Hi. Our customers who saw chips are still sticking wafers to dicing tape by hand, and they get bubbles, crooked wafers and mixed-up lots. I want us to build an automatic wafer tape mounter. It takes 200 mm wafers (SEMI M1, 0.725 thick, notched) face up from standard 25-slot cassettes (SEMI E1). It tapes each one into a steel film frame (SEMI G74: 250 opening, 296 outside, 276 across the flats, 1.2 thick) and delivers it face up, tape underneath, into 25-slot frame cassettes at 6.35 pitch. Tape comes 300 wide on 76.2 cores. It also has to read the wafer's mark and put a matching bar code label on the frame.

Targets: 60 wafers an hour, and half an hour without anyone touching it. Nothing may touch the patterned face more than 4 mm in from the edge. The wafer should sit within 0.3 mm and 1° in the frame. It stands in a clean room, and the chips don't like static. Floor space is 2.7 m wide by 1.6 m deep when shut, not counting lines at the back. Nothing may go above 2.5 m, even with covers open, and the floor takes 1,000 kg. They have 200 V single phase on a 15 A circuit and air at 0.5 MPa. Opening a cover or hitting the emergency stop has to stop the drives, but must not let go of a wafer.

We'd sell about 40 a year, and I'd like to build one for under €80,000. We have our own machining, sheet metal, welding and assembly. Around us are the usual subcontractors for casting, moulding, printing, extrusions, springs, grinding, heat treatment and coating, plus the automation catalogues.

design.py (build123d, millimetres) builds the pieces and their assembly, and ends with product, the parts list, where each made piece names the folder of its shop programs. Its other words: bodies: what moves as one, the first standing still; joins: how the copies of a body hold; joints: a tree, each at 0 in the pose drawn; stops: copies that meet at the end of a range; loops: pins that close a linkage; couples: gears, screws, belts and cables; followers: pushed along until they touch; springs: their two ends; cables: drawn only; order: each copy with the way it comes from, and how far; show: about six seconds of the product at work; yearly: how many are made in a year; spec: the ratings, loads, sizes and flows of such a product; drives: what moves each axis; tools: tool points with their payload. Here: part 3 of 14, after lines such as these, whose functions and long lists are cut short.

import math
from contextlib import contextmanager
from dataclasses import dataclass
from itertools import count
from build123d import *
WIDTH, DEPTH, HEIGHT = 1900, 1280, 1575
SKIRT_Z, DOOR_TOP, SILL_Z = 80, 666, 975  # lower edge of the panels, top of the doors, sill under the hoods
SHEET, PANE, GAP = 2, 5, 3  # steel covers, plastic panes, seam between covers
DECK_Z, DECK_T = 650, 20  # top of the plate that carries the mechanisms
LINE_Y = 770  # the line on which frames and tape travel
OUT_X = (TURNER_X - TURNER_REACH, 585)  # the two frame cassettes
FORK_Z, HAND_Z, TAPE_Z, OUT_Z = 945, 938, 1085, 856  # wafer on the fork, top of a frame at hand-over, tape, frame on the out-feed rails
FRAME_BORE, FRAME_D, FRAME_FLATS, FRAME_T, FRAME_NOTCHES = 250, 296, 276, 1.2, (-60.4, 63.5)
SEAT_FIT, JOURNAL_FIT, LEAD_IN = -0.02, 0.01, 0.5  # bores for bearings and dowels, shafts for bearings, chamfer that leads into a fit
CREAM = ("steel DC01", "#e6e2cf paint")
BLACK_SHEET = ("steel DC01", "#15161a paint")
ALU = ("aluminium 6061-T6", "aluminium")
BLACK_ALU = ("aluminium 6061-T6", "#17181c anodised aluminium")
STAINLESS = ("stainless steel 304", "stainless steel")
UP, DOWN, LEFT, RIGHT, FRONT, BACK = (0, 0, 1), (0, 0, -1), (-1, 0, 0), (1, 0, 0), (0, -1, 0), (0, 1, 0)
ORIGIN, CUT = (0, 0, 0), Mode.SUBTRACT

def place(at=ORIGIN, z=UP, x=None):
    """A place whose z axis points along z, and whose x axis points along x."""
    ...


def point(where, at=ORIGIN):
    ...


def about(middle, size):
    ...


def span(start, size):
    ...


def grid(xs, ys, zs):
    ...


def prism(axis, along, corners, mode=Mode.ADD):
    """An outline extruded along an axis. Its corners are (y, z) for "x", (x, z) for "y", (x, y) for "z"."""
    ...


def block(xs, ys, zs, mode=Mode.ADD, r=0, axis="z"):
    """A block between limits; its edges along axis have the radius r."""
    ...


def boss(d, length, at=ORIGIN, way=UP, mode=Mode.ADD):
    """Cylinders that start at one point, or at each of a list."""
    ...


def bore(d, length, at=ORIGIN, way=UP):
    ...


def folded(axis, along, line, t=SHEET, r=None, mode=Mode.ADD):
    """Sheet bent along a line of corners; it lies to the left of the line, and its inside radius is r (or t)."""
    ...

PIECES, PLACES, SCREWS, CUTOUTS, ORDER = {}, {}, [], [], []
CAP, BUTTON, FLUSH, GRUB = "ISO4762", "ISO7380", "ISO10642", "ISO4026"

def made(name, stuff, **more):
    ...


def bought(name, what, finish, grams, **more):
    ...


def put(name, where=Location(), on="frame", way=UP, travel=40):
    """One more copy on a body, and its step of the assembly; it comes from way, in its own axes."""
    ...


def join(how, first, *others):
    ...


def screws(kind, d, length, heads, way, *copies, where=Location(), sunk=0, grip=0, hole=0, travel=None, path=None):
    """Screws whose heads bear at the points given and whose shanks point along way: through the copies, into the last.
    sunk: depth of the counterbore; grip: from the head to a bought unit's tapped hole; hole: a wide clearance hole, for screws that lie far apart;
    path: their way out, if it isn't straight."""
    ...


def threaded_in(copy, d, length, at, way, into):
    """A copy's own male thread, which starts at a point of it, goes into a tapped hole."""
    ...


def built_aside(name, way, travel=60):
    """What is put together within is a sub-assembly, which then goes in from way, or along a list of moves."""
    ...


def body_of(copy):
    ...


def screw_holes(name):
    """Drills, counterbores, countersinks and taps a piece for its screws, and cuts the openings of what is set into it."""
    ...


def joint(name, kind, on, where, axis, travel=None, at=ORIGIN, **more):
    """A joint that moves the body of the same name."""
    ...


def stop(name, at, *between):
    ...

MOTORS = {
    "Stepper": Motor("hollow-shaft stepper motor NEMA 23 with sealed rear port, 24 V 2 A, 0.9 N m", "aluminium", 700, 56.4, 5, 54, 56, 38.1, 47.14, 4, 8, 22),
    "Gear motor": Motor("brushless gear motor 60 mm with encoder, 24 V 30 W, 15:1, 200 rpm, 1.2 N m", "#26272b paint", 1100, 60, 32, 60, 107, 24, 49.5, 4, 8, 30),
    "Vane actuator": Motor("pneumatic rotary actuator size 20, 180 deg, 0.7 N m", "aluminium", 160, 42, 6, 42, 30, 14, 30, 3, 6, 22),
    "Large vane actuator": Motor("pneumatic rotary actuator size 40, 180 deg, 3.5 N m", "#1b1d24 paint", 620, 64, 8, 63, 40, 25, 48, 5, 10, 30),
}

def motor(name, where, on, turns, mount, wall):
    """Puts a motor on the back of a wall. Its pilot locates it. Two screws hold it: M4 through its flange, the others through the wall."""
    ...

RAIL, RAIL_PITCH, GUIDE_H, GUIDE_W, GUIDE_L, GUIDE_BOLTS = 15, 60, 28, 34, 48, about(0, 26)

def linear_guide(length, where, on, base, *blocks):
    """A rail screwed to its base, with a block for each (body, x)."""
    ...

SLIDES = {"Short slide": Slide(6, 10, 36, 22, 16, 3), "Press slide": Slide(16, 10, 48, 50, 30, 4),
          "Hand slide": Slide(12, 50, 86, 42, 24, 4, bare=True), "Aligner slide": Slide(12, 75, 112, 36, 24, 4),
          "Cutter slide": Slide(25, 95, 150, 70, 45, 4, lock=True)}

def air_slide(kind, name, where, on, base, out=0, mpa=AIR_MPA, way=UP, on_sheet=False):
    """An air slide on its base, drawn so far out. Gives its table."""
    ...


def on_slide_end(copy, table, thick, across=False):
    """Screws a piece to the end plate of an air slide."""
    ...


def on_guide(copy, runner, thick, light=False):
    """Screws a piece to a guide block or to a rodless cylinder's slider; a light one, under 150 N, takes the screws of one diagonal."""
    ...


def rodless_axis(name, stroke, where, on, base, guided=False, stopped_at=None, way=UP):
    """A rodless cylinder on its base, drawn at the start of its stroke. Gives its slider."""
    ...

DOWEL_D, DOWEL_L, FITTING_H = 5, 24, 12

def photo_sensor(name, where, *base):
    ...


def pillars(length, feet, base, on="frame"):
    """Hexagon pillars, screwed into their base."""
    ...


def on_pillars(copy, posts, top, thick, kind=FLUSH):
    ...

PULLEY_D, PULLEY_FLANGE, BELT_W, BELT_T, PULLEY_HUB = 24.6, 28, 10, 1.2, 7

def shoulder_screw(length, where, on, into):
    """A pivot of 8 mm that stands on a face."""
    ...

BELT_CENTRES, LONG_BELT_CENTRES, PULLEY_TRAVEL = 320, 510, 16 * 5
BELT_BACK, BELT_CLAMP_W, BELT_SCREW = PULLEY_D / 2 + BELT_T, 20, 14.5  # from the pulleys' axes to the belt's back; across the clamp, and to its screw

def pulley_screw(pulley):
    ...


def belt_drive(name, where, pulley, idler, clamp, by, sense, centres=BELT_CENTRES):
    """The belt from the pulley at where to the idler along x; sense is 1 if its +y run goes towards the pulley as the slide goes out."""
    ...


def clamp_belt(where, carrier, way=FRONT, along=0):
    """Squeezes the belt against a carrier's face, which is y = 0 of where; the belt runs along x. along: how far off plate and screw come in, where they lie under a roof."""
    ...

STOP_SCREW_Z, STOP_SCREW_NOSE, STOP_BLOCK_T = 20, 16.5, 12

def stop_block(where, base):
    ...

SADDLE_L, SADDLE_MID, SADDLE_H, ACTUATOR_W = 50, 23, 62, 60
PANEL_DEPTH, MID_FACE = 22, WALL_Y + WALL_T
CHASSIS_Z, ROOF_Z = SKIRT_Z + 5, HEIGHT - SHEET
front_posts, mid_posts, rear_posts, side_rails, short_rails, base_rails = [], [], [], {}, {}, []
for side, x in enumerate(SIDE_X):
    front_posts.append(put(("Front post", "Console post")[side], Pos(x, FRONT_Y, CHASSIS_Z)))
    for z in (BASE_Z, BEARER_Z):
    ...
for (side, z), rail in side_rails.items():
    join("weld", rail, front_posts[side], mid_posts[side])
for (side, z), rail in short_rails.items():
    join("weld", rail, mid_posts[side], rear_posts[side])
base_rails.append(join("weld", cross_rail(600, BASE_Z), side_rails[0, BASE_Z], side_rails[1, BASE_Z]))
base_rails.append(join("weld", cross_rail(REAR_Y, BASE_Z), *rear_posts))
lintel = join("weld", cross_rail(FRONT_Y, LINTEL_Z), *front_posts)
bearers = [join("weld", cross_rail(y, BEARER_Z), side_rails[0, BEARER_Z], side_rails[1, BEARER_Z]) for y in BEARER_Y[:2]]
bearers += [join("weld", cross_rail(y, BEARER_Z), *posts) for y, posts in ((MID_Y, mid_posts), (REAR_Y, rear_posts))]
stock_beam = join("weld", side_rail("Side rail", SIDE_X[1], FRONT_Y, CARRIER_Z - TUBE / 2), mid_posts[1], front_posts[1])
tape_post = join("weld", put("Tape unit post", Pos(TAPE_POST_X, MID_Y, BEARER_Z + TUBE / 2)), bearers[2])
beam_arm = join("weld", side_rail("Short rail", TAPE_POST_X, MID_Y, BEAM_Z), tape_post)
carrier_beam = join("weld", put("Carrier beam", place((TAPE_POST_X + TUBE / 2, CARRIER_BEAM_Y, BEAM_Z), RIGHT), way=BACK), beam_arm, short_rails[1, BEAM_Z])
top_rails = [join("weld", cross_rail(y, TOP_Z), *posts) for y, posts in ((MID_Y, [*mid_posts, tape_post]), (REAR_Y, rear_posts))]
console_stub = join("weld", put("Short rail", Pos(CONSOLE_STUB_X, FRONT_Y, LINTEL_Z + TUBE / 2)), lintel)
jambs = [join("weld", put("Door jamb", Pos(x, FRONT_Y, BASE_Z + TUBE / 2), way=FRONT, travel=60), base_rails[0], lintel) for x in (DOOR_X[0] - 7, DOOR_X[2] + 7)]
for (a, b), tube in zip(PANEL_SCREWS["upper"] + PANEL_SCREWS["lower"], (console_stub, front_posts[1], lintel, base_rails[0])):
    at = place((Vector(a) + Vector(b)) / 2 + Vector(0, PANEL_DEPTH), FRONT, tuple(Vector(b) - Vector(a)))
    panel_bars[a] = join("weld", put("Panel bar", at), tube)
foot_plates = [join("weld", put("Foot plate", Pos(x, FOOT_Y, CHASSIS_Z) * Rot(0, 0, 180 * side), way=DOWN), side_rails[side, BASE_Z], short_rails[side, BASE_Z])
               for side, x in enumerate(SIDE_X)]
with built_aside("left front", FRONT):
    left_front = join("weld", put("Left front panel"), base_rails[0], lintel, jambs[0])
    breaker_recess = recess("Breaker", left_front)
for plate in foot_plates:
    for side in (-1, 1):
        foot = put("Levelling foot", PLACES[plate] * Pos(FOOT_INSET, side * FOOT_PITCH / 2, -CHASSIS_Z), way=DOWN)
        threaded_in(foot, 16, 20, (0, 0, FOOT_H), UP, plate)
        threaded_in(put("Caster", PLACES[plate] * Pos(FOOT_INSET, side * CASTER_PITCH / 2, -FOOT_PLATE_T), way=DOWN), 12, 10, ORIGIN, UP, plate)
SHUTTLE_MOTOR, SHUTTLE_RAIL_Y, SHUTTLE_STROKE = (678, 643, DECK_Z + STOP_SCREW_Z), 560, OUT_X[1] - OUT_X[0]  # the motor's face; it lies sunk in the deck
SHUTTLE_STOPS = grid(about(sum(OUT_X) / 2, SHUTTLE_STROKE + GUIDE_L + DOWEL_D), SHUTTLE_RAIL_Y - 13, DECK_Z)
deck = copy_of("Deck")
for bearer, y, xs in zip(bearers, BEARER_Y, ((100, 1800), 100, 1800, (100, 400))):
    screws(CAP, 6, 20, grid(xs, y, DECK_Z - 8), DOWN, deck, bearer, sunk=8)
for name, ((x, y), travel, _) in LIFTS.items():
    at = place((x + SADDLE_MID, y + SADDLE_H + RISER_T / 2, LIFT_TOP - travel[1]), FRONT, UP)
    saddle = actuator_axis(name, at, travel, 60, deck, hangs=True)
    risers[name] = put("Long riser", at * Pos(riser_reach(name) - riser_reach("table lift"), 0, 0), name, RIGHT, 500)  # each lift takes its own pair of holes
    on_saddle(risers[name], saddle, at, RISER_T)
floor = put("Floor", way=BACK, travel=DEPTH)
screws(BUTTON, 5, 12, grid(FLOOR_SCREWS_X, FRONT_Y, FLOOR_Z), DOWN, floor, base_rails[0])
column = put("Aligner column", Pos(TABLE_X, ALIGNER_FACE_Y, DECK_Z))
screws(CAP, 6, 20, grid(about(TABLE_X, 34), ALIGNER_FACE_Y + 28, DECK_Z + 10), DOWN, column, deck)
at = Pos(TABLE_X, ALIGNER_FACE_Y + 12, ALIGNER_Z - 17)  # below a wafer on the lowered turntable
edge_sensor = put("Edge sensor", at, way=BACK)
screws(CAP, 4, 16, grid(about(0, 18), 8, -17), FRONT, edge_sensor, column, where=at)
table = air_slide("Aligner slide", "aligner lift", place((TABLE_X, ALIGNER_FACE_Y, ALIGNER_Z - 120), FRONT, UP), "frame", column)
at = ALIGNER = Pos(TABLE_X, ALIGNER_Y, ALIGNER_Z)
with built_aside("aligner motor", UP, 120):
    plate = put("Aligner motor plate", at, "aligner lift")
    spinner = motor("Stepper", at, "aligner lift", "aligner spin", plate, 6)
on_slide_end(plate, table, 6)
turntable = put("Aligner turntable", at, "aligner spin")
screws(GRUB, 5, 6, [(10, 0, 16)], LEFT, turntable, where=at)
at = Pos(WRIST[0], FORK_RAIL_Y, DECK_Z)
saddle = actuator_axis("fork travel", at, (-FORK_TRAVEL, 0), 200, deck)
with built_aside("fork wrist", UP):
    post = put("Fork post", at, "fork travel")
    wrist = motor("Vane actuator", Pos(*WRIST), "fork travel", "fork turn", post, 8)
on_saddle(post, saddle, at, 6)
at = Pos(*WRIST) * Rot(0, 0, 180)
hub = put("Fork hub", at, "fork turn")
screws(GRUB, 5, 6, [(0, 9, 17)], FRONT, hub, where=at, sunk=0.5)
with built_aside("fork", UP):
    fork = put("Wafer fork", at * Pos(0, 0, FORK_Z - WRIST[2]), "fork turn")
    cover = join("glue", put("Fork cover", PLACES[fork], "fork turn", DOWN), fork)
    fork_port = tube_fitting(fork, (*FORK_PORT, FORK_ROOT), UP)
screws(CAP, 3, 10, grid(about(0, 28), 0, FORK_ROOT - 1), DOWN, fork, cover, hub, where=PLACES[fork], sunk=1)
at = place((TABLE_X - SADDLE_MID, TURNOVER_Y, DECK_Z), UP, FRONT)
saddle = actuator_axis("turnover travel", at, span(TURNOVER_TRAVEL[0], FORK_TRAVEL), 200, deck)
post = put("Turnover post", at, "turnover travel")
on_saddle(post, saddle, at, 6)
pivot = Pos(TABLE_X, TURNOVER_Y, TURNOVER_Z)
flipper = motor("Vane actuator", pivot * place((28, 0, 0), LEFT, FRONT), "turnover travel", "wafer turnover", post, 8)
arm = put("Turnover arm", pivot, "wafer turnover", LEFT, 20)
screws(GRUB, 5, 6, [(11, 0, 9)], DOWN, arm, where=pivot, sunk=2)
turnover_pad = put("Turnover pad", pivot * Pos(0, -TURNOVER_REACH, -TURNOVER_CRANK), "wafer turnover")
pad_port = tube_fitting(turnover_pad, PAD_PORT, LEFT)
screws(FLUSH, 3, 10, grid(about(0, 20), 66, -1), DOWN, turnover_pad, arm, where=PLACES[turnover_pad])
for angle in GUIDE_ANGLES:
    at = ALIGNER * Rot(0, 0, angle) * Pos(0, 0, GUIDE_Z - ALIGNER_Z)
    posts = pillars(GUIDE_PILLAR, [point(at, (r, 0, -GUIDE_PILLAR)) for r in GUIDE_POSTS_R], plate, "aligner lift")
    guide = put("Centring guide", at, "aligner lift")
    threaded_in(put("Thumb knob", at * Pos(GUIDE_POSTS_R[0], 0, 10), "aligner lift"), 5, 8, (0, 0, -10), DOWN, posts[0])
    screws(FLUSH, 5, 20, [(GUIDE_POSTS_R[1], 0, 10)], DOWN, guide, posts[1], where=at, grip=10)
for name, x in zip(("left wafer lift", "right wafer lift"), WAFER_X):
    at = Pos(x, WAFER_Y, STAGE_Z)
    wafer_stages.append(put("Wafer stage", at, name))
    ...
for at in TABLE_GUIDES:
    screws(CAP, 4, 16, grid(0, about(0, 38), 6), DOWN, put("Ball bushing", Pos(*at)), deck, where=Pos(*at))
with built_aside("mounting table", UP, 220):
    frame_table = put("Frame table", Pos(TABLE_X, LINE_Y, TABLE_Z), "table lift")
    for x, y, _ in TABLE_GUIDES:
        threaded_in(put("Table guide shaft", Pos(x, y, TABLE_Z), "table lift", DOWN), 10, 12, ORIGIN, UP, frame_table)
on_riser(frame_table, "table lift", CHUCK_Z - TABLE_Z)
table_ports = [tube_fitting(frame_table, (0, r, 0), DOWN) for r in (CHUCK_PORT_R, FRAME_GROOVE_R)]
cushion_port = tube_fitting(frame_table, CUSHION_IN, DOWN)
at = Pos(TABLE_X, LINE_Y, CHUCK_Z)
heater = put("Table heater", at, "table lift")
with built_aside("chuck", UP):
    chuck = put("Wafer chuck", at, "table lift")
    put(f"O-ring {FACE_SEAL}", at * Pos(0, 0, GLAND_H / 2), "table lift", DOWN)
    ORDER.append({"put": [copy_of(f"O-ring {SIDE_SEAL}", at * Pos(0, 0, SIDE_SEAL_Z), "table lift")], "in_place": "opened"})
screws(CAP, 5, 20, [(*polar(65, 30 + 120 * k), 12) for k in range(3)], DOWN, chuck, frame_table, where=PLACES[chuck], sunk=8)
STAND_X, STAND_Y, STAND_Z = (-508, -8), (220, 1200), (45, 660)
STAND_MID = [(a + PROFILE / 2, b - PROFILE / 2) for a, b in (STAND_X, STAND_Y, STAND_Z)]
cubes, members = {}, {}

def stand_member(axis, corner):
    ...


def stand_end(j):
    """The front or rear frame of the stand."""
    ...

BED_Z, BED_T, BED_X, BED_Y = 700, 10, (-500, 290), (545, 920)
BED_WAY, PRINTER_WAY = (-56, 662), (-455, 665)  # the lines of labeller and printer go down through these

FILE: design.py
@made("Reader bed", ALU)
def make_reader_bed():
    with BuildPart() as p:
        prism("z", span(BED_Z, -BED_T), [(STAND_X[0] + 3, 320, 4), (STAND_X[1] - 3, 320, 4), (STAND_X[1] - 3, 630, 10), (BED_X[1], 630, 4), (BED_X[1], BED_Y[1], 4), (STAND_X[0] + 3, BED_Y[1], 4)])
        bore(40, BED_T, [(*BED_WAY, BED_Z), (*PRINTER_WAY, BED_Z), (190, 665, BED_Z)], DOWN)
        bore(26, BED_T, (3, 696, BED_Z), DOWN)
        screw_holes("Reader bed")
    return p.part


def spacer_piece(outside, inside, length):
    with BuildPart() as p:
        boss(outside, length)
        bore(inside, length)
    return p.part


WELL_REAR, SIDE_SCREWS_Z = 352, (200, 1000, 1480)


@made("Left side panel", CREAM)
def make_left_side_panel():
    front, rear, well = PANEL_DEPTH + 0.5, DEPTH - SHEET, WELL_REAR + 20
    with BuildPart() as p:
        prism("x", (0, SHEET), [(front, SKIRT_Z), (rear, SKIRT_Z), (rear, ROOF_Z), (MID_FACE - 1, ROOF_Z), (MID_FACE - 1, DOOR_TOP, 8), (well, DOOR_TOP, 8), (well, SILL_Z - SHEET), (front, SILL_Z - SHEET)])
        screw_holes("Left side panel")
    return p.part


left_side = put("Left side panel", way=LEFT)
for post, high in ((front_posts[0], 560), (rear_posts[0], SIDE_SCREWS_Z[2])):
    screws(BUTTON, 5, 12, grid(0, point(PLACES[post])[1], (SIDE_SCREWS_Z[0], high)), RIGHT, left_side, post)
posts, stand_posts = pillars(BED_Z - BED_T - DECK_Z, grid(BED_X[1] - 40, (665, 870), DECK_Z), deck), []
with built_aside("reader stand", LEFT, 320):
    stand_end(0)
    for i, _, k in grid((0, 1), 0, (0, 1)):
        stand_member(1, (i, 0, k))
    with built_aside("stand rear", BACK):
        stand_end(1)
    for corner, cube in cubes.items():
        join("press", cube, *[members[axis, tuple(n * (a != axis) for a, n in enumerate(corner))] for axis in range(3)])
    for i, j, _ in grid((0, 1), (0, 1), 0):
        x, y = STAND_MID[0][i], STAND_MID[1][j]
        threaded_in(put("Stand foot", Pos(x, y + 50 * (1 - 2 * j), 0), way=DOWN), 8, 10, (0, 0, STAND_Z[0]), UP, members[1, (i, 0, 0)])
        threaded_in(put("Stand caster", Pos(x + 80 * (1 - 2 * i), y, STAND_Z[0]), way=DOWN), 8, 10, ORIGIN, UP, members[0, (0, j, 0)])
    for i, x in enumerate(STAND_MID[0]):
        stand_posts += pillars(BED_Z - BED_T - STAND_Z[1], grid(x, (350, 870), STAND_Z[1]), members[1, (i, 0, 1)])
    bed = put("Reader bed")
    on_pillars(bed, stand_posts, BED_Z, BED_T, CAP)
on_pillars(bed, posts, BED_Z, BED_T)

# ================================================================ shuttle: takes the frame to either cassette and pushes it in
SHUTTLE_Y, SHUTTLE_Z, SHUTTLE_T = 498, DECK_Z + SADDLE_H, 8
FEED_X, FEED_Y, FEED_STROKE = 87, 188, 310  # the feed cylinder's slider, from the shuttle's middle
FINGER_X, FINGER_TIP = about(40, 16), FRAME_FLATS / 2 + 1.5  # it rises behind the frame's flat, and passes between the entry rollers
TRACK_X, TRACK_L, TRACK_T, SHUTTLE_WAY = 128, 246, 12, (40, -20)
MOTOR_WALL = 10
SHUTTLE_BELT_Y = SHUTTLE_MOTOR[1] - MOTOR_WALL - PULLEY_HUB - 1
SHUTTLE = Pos(OUT_X[0], SHUTTLE_Y, 0)


@made("Shuttle plate", ALU)
def make_shuttle_plate():
    x, y, (left, right), front, rear = 142, 115, about(FEED_X, 32), FEED_Y - FEED_STROKE - 40, FEED_Y + 40
    with BuildPart() as p:
        prism("z", span(SHUTTLE_Z, SHUTTLE_T), [(-x, -y, 5), (left, -y, 6), (left, front, 3), (right, front, 3), (right, -y, 6), (x, -y, 5),
                                                (x, y, 5), (right, y, 6), (right, rear, 3), (left, rear, 3), (left, y, 6), (-x, y, 5)])
        bore(26, SHUTTLE_T, (*SHUTTLE_WAY, SHUTTLE_Z))
        screw_holes("Shuttle plate")
    return p.part

@made("Shuttle saddle", BLACK_ALU)
def make_shuttle_saddle():
    seat, belt, front, rear = DECK_Z + GUIDE_H, SHUTTLE_MOTOR[2] + BELT_BACK, SHUTTLE_RAIL_Y - 42, SHUTTLE_BELT_Y + 1
    with BuildPart() as p:
        prism("x", about(0, GUIDE_L - 2), [(front, seat), (SHUTTLE_RAIL_Y + 22, seat), (SHUTTLE_RAIL_Y + 22, belt), (rear, belt), (rear, SHUTTLE_Z), (front, SHUTTLE_Z)])
        screw_holes("Shuttle saddle")
    return p.part


@made("Shuttle motor bracket", BLACK_ALU)
def make_shuttle_motor_bracket():
    half = [(31, -31), (31, -STOP_SCREW_Z, 2.2), (52, -STOP_SCREW_Z), (52, 0), (31, 0, 5.5), (31, 31, 2)]
    with BuildPart() as p:
        prism("z", (0, MOTOR_WALL), half + [(-x, *more) for x, *more in half[::-1]])
        bore(MOTORS["Gear motor"].pilot + 0.1, MOTOR_WALL)
        screw_holes("Shuttle motor bracket")
    return p.part


@made("Shuttle track", ALU)
def make_shuttle_track():
    edge = FRAME_FLATS / 2 + 0.75 - TRACK_X
    with BuildPart() as p:
        prism("y", about(0, TRACK_L), [(-30, -TRACK_T), (20, -TRACK_T), (20, 4), (edge, 4), (edge, 0), (-2, 0), (-2, -2), (-30, -2)])
        for end in (-1, 1):  # the rim flares at both ends, to lead the frame in
            prism("z", (0, 4), [(edge, end * (TRACK_L / 2 - 30)), (edge + 5, end * TRACK_L / 2), (edge, end * TRACK_L / 2)], CUT)
        screw_holes("Shuttle track")
    return p.part


@made("Finger bracket", BLACK_ALU)
def make_finger_bracket():
    with BuildPart() as p:
        block(about(0, 36), about(0, 42), span(GUIDE_H, 9))
        block(about(0, 12), about(0, 42), (GUIDE_H, GUIDE_H + 48))
        screw_holes("Finger bracket")
    return p.part


@made("Feed finger", BLACK_SHEET)
def make_feed_finger():
    foot = SHUTTLE_Z + SHUTTLE_T + GUIDE_H + 56
    (left, right), heel, rear = about(FEED_X, 20), FINGER_TIP + 7, FEED_Y - 8
    with BuildPart() as p:
        folded("x", FINGER_X, [(FINGER_TIP, OUT_Z - 5.5), (FINGER_TIP, foot), (heel, foot)])
        prism("z", span(foot, SHEET), [(FINGER_X[0], heel), (FINGER_X[1], heel), (right, rear - 22, 4), (right, rear, 2), (left - 10, rear, 4), (FINGER_X[0], heel + 18, 4)])
        screw_holes("Feed finger")
    return p.part


rail, runner = linear_guide(448, Pos(OUT_X[0] - 44, SHUTTLE_RAIL_Y, DECK_Z), "frame", deck, ("shuttle", 44))
joint("shuttle", "slide", "frame", PLACES[runner], RIGHT, (0, SHUTTLE_STROKE), (0, 0, RAIL / 2))
for end, at in zip((0, SHUTTLE_STROKE), SHUTTLE_STOPS):
    stop("shuttle", end, runner, join("press", put("Dowel", Pos(*at) * Pos(0, 0, -DOWEL_L / 2)), deck))
photo_sensor("shuttle", Pos(OUT_X[0] - 56, SHUTTLE_RAIL_Y, DECK_Z), deck)  # home: it sees the guide block
at = place((SHUTTLE_MOTOR[0], SHUTTLE_BELT_Y, SHUTTLE_MOTOR[2]), FRONT, LEFT)
with built_aside("shuttle drive", UP):
    bracket = put("Shuttle motor bracket", place(SHUTTLE_MOTOR, FRONT))
    by = motor("Gear motor", PLACES[bracket], "frame", "shuttle pulley", bracket, MOTOR_WALL)
    pulley = put("Drive pulley", at, "shuttle pulley")
    pulley_screw(pulley)
screws(CAP, 4, 30, grid(about(0, 90), 0, MOTOR_WALL / 2), FRONT, bracket, deck, where=PLACES[bracket])
post = stop_block(place((SHUTTLE_MOTOR[0] - LONG_BELT_CENTRES, SHUTTLE_BELT_Y - 18.5, DECK_Z), UP, BACK), deck)
pivot = PLACES[post] * place((0, 0, STOP_SCREW_Z), RIGHT)
idler = put("Idler pulley", pivot * Pos(0, 0, 7.5), "shuttle idler", travel=20)
shoulder_screw(20, pivot, "frame", post)
belt_drive("shuttle", at, pulley, idler, "Shuttle saddle-1", by, -1, LONG_BELT_CENTRES)
saddle = put("Shuttle saddle", Pos(OUT_X[0], 0, 0), "shuttle")
on_guide(saddle, runner, SHUTTLE_Z - DECK_Z - GUIDE_H, light=True)
clamp_belt(place((OUT_X[0], SHUTTLE_BELT_Y, SHUTTLE_MOTOR[2] + BELT_BACK), FRONT), saddle)
plate = put("Shuttle plate", SHUTTLE, "shuttle", travel=8)
screws(CAP, 5, 16, grid(OUT_X[0], about(SHUTTLE_RAIL_Y, 64), SHUTTLE_Z + SHUTTLE_T), DOWN, plate, saddle)
at = SHUTTLE * place((FEED_X, FEED_Y, SHUTTLE_Z + SHUTTLE_T), UP, FRONT)
slider = rodless_axis("cassette feed", FEED_STROKE, at, "shuttle", plate, guided=True)
bracket = put("Finger bracket", at, "cassette feed")
on_guide(bracket, slider, 9, light=True)
table = air_slide("Short slide", "feed finger", at * place((6, 0, GUIDE_H + 12), RIGHT, UP), "cassette feed", bracket)
on_slide_end(put("Feed finger", SHUTTLE, "feed finger"), table, SHEET, across=True)
for side in (-1, 1):
    posts = pillars(OUT_Z - TRACK_T - SHUTTLE_Z - SHUTTLE_T, grid(OUT_X[0] + side * (TRACK_X - 10), about(SHUTTLE_Y, 200), SHUTTLE_Z + SHUTTLE_T), plate, "shuttle")
    on_pillars(put("Shuttle track", SHUTTLE * Pos(side * TRACK_X, 0, OUT_Z) * Rot(0, 0, 90 - 90 * side), "shuttle"), posts, OUT_Z - 2, TRACK_T - 2)

# ================================================================ pusher: moves the frame from the reader carriage onto the shuttle
PUSHER_STROKE, PUSHER_X, PUSHER_T = 280, 196, 10  # face of its upright
PUSHER_Y, PUSHER_RAIL_Z, PUSHER_BELT_Z, PUSHER_TOP = 1244, 838, 785, 864
PUSHER_COVER_W, PUSHER_COVER_Y, COVER_CARRIER_T = 74, (929, 1244), 10
PUSHER_PULLEYS, PUSHER_EYE = span(942, BELT_CENTRES), (1130, 856)
PUSHER_STOPS = grid(PUSHER_X - PUSHER_T, about(PUSHER_Y - PUSHER_STROKE / 2, PUSHER_STROKE + GUIDE_L + DOWEL_D), PUSHER_RAIL_Z - 14)


@made("Pusher upright", BLACK_ALU)
def make_pusher_upright():
    front, rear = PUSHER_PULLEYS[0] - 30, PUSHER_PULLEYS[1] + 14
    with BuildPart() as p:
        prism("x", span(PUSHER_X, -PUSHER_T), [(1050, DECK_Z), (1220, DECK_Z), (1220, 750, 10), (rear, 750), (rear, PUSHER_TOP), (935, PUSHER_TOP), (935, 829, 4), (front, 829), (front, 750), (1050, 750, 10)])
        bore(MOTORS["Stepper"].pilot + 0.1, PUSHER_T, (PUSHER_X, PUSHER_PULLEYS[0], PUSHER_BELT_Z), LEFT)
        bore(DOWEL_D + SEAT_FIT, PUSHER_T, PUSHER_STOPS, RIGHT)
        bore(8, PUSHER_T, (PUSHER_X, *PUSHER_EYE), LEFT)  # the sensor sees the blade through here
        screw_holes("Pusher upright")
    return p.part


@made("Pusher blade", ALU)
def make_pusher_blade():
    tip, belt = LINE_Y + FRAME_FLATS / 2 + 8, PUSHER_BELT_Z + BELT_BACK
    with BuildPart() as p:
        prism("x", span(PUSHER_X + GUIDE_H, 8), [(PUSHER_Y - 22, belt), (PUSHER_Y + 22, belt), (PUSHER_Y + 22, OUT_Z + 7), (tip, OUT_Z + 7), (tip, OUT_Z - 2), (PUSHER_Y - 22, OUT_Z - 2, 6)])
        block((PUSHER_X + 8.5, PUSHER_X + GUIDE_H), about(PUSHER_Y - 2, 20), span(belt, 12))  # the belt is clamped to this foot
        block((PUSHER_X + 8.5, PUSHER_X + GUIDE_H), span(tip, 12), (OUT_Z - 2, OUT_Z + 7))  # nose, which lies along the frame's flat
        screw_holes("Pusher blade")
    return p.part


@made("Cover carrier", BLACK_ALU)
def make_cover_carrier():
    (left, right), (front, rear) = about(OUT_X[0], PUSHER_COVER_W), PUSHER_COVER_Y
    with BuildPart() as p:
        prism("z", span(PUSHER_TOP, COVER_CARRIER_T), [(left - 2, front, 4), (right, front, 4), (right, front + 20, 4), (OUT_X[0] + 10, front + 50, 10), (OUT_X[0] + 10, rear, 4), (left - 2, rear, 4)])
        screw_holes("Cover carrier")
    return p.part


@made("Pusher cover", BLACK_SHEET)
def make_pusher_cover():
    with BuildPart() as p:
        block(about(OUT_X[0], PUSHER_COVER_W), PUSHER_COVER_Y, span(PUSHER_TOP + COVER_CARRIER_T, SHEET), r=4)
        screw_holes("Pusher cover")
    return p.part


with built_aside("pusher", UP, 10):
    upright = put("Pusher upright")
    pins = [join("press", put("Dowel", place(at, RIGHT)), upright) for at in PUSHER_STOPS]
    photo_sensor("pusher", place((PUSHER_X - PUSHER_T, *PUSHER_EYE), LEFT, UP), upright)
    rail, runner = linear_guide(335, place((PUSHER_X, PUSHER_Y + 28, PUSHER_RAIL_Z), RIGHT, FRONT), "frame", upright, ("pusher", 28))
    at = place((PUSHER_X + 8, PUSHER_PULLEYS[0], PUSHER_BELT_Z), RIGHT)
    by = motor("Stepper", at * Pos(0, 0, -8 - PUSHER_T), "frame", "pusher pulley", upright, PUSHER_T)
    pulley = put("Drive pulley", at, "pusher pulley")
    pulley_screw(pulley)
    idler = put("Idler pulley", at * Pos(BELT_CENTRES, 0, -0.5), "pusher idler")
    shoulder_screw(20, PLACES[idler] * Pos(0, 0, -7.5), "frame", upright)
    belt_drive("pusher", at, pulley, idler, "Pusher blade-1", by, 1)
    blade = put("Pusher blade", on="pusher", way=RIGHT)
    on_guide(blade, runner, 8, light=True)
    clamp_belt(at * Pos((BELT_CENTRES + PUSHER_STROKE) / 2, BELT_BACK, 0), blade, UP)
    carrier, top = put("Cover carrier"), PUSHER_TOP + COVER_CARRIER_T
    screws(CAP, 3, 16, grid(PUSHER_X - PUSHER_T / 2, (970, 1220), top - 3), DOWN, carrier, upright, sunk=3)
    spots = grid(about(OUT_X[0], 58), PUSHER_COVER_Y[0] + 8, top + SHEET) + grid(OUT_X[0], span(PUSHER_COVER_Y[1] - 8, -34), top + SHEET)
    screws(CAP, 4, 10, spots, DOWN, put("Pusher cover"), carrier)
screws(CAP, 5, 20, grid(PUSHER_X - PUSHER_T / 2, (1070, 1200), DECK_Z - 10), UP, deck, upright, sunk=10, travel=70)
joint("pusher", "slide", "frame", PLACES[runner], RIGHT, (0, PUSHER_STROKE), (0, 0, RAIL / 2))
for end, pin in zip((PUSHER_STROKE, 0), pins):
    stop("pusher", end, runner, pin)

# ================================================================ reader carriage: takes the mounted frame under the character reader
READER_STROKE, READER_CYLINDER, READER_CYLINDER_Y = 320, 395, LINE_Y - 46
READER_RAIL = 412  # from the rail's far end to the carriage
CARRIAGE_Z, CARRIAGE_T = 750, 8
REST_X, REST_DROP, REST_T, REST_Y = (103.5, 135.5), (5, 0), 6, (-117, 100)  # rests for frames 150 and 200; their guides leave 0.5 beside each flat
REST_NOTCH, REST_SCREWS_Y, JAW_HOOK = (-10, 25), (-35, 84), 16  # the hooks of the turner's jaws go into the notches
GATE_Z, GATE_T, GATE_POST_Y, CLAMP_Y = 815, 6, 85, 23
STOP_PLATE_Z, STOP_PIN_Y, SMALL_STOP_Y = 842, 135, 88
NOTCH_PINS_X = [-x for x in FRAME_NOTCHES]  # the frame arrives turned over
READER = Pos(OUT_X[0], LINE_Y, 0)


@made("Carriage spacer", BLACK_ALU)
def make_carriage_spacer():
    low, striker = BED_Z + GUIDE_H, READER_STROKE + STOP_SCREW_NOSE - READER_RAIL
    with BuildPart() as p:
        prism("z", (low, CARRIAGE_Z), [(-24, -70, 3), (24, -70, 3), (24, 40, 3), (-24, 40, 3), (-24, 8, 6.5), (striker, 8), (striker, -8), (-24, -8, 6.5)])
        block(span(striker, 12), about(0, 16), span(low, -11))  # meets the stop screw
        screw_holes("Carriage spacer")
    return p.part


@made("Carriage plate", BLACK_ALU)
def make_carriage_plate():
    with BuildPart() as p:
        block(about(0, 280), (-64, 110), span(CARRIAGE_Z, CARRIAGE_T), r=4)
        screw_holes("Carriage plate")
    return p.part


@made("Rest post", BLACK_ALU)
def make_rest_post():
    foot, top, middle = CARRIAGE_Z + CARRIAGE_T, OUT_Z - 26, (REST_SCREWS_Y[1] - REST_SCREWS_Y[0]) / 2
    half = [(middle + 10, foot), (middle + 10, top), (middle - 18, top), (middle - 18, foot + 14, 6.5)]
    with BuildPart() as p:
        prism("x", about(0, REST_X[1] - REST_X[0] - REST_T), half + [(-y, *more) for y, *more in half[::-1]])
        screw_holes("Rest post")
    return p.part


@made("Frame rest", STAINLESS)
def make_frame_rest():
    (y0, y1), (near, far), low = REST_Y, REST_NOTCH, -39
    with BuildPart() as p:
        prism("x", about(0, REST_T), [(y0, low), (y1, low), (y1, 0), (far, 0), (far, -18, 1), (near, -18, 1), (near, 0), (y0, 0)])
        screw_holes("Frame rest")
    return p.part


@made("Rest guide", STAINLESS)
def make_rest_guide():
    front, rear = span(REST_Y[0], 98)
    with BuildPart() as p:  # its rear end is lower, under the turner's jaw
        prism("x", about(0, 3), [(front, -20), (rear, -20), (rear, 0.8), (-34, 0.8), (-44, 4), (front, 4, 1)])
        screw_holes("Rest guide")
    return p.part


@made("Gate post", ALU)
def make_gate_post():
    foot = CARRIAGE_Z + CARRIAGE_T
    with BuildPart() as p:
        block(about(0, 70), span(GATE_POST_Y, 16), (foot, GATE_Z - 6))
        screw_holes("Gate post")
    return p.part


@made("Gate plate", BLACK_ALU)
def make_gate_plate():
    half = [(25, -68, 4), (25, SMALL_STOP_Y, 6.5), (45, SMALL_STOP_Y, 4), (45, 140, 4)]
    with BuildPart() as p:
        prism("z", (GATE_Z, STOP_PLATE_Z - 8), half + [(-x, y, r) for x, y, r in half[::-1]])
        block(about(0, 90), (-68, SMALL_STOP_Y), (GATE_Z + GATE_T, STOP_PLATE_Z), CUT)
        bore(DOWEL_D, 20, grid(about(0, 78), SMALL_STOP_Y + 10, GATE_Z))  # take the pins for film frame 150
        screw_holes("Gate plate")
    return p.part


@made("Large frame stop", ALU)
def make_large_frame_stop():
    with BuildPart() as p:
        block(about(0, 150), (114, 164), span(STOP_PLATE_Z, -8), r=4)
        for x in about(0, 60):
            block(about(x, 10), (110, 190), span(STOP_PLATE_Z, -2), CUT)
        bore(DOWEL_D + SEAT_FIT, 8, grid(NOTCH_PINS_X, STOP_PIN_Y, STOP_PLATE_Z), DOWN)  # pins for the notches of film frame 200
        bore(6, 8, (0, 138, STOP_PLATE_Z), DOWN)
        bore(4, 8, grid(about(0, 80), 130, STOP_PLATE_Z) + grid((*about(0, 108), *about(0, 138)), 157, STOP_PLATE_Z), DOWN)  # for other frames' stops
        screw_holes("Large frame stop")
    return p.part


@made("Frame clamp bar", ALU)
def make_frame_clamp_bar():
    s = SLIDES["Hand slide"]
    back, face, top = CLAMP_Y - s.length - s.stroke - 8, -FRAME_FLATS / 2 - 2, GATE_Z + GATE_T + s.height
    with BuildPart() as p:
        prism("x", about(0, 54), [(back, top - 18), (back, top), (face, top), (face, OUT_Z - 4), (face - 3, OUT_Z - 4), (face - 3, top - 18)])
        screw_holes("Frame clamp bar")
    return p.part


RIBBON = [9 + 4 * k for k in range(7)]  # the lines of the ribbon, from the connector's screw


@bought("Ribbon connector", "connector block for a ribbon of four tubes 4 and three leads", "#d9d9d4 plastic", 25)
def make_ribbon_connector():
    with BuildPart() as p:
        block(about(0, 14), (-7, RIBBON[-1] + 4), (0, 10), r=2)
        screw_holes("Ribbon connector")
    return p.part


def ribbon_connector(at, base):
    copy = put("Ribbon connector", Pos(*at), body_of(base))
    screws(CAP, 5, 20, [(0, 0, 10)], DOWN, copy, base, where=PLACES[copy], grip=10)
    return copy


@bought("Sensor amplifier", "fibre-optic sensor amplifier on a foot, 24 V, NPN", "#26303f plastic", 30)
def make_sensor_amplifier():
    with BuildPart() as p:
        block(about(0, 34), (-14, 6), (0, 3), r=1)
        block(about(0, 54), about(0, 10), (3, 30), r=2, axis="y")
        bore(5, 1, grid((-8, 4), 0, 30), DOWN)  # trimmer and selector
        screw_holes("Sensor amplifier")
    return p.part


def sensor_amplifier(at, base):
    copy = put("Sensor amplifier", Pos(*at), body_of(base))
    screws(CAP, 3, 10, [(0, -10, 3)], DOWN, copy, base, where=PLACES[copy])
    return copy


rail, runner = linear_guide(448, Pos(OUT_X[0] - READER_RAIL, LINE_Y, BED_Z), "frame", bed, ("reader travel", READER_RAIL))
holder = stop_block(PLACES[rail], bed)
end = threaded_in(put("Stop screw", PLACES[rail] * place((-STOP_BLOCK_T, 0, STOP_SCREW_Z), LEFT)), 6, STOP_BLOCK_T, ORIGIN, DOWN, holder)
slider = rodless_axis("reader travel", READER_CYLINDER, place((OUT_X[0], READER_CYLINDER_Y, BED_Z), UP, LEFT), "frame", bed, stopped_at=READER_STROKE)
spacer = put("Carriage spacer", READER, "reader travel")
stop("reader travel", READER_STROKE, spacer, end)
for base in (runner, slider):
    on_guide(spacer, base, CARRIAGE_Z - BED_Z - GUIDE_H, light=True)
with built_aside("reader carriage", UP):
    plate = put("Carriage plate", READER, "reader travel")
    post = put("Gate post", READER, "reader travel")
    screws(CAP, 5, 16, grid(about(0, 20), GATE_POST_Y + 8, CARRIAGE_Z), UP, plate, post, where=READER)
    table = air_slide("Press slide", "gate lift", READER * place((0, GATE_POST_Y, GATE_Z - 56), FRONT, UP), "reader travel", post)
    rest_posts = {side: put("Rest post", READER * Pos(side * sum(REST_X) / 2, sum(REST_SCREWS_Y) / 2, 0) * Rot(0, 0, 90 - 90 * side), "reader travel") for side in (-1, 1)}
    for post in rest_posts.values():
        screws(CAP, 5, 16, grid(0, about(0, 60), CARRIAGE_Z), UP, plate, post, where=PLACES[post])
screws(FLUSH, 5, 20, grid(0, (-25, 30), CARRIAGE_Z + CARRIAGE_T), DOWN, plate, spacer, where=READER)
carriage_amplifier = sensor_amplifier(point(READER, (70, 13, CARRIAGE_Z + CARRIAGE_T)), plate)
post, = pillars(40, [point(READER, (-80, 88, CARRIAGE_Z + CARRIAGE_T))], plate, "reader travel")
ribbon_ends = [ribbon_connector(point(PLACES[post], (0, 0, 40)), post), ribbon_connector(point(READER, (-295, 88, BED_Z)), bed)]
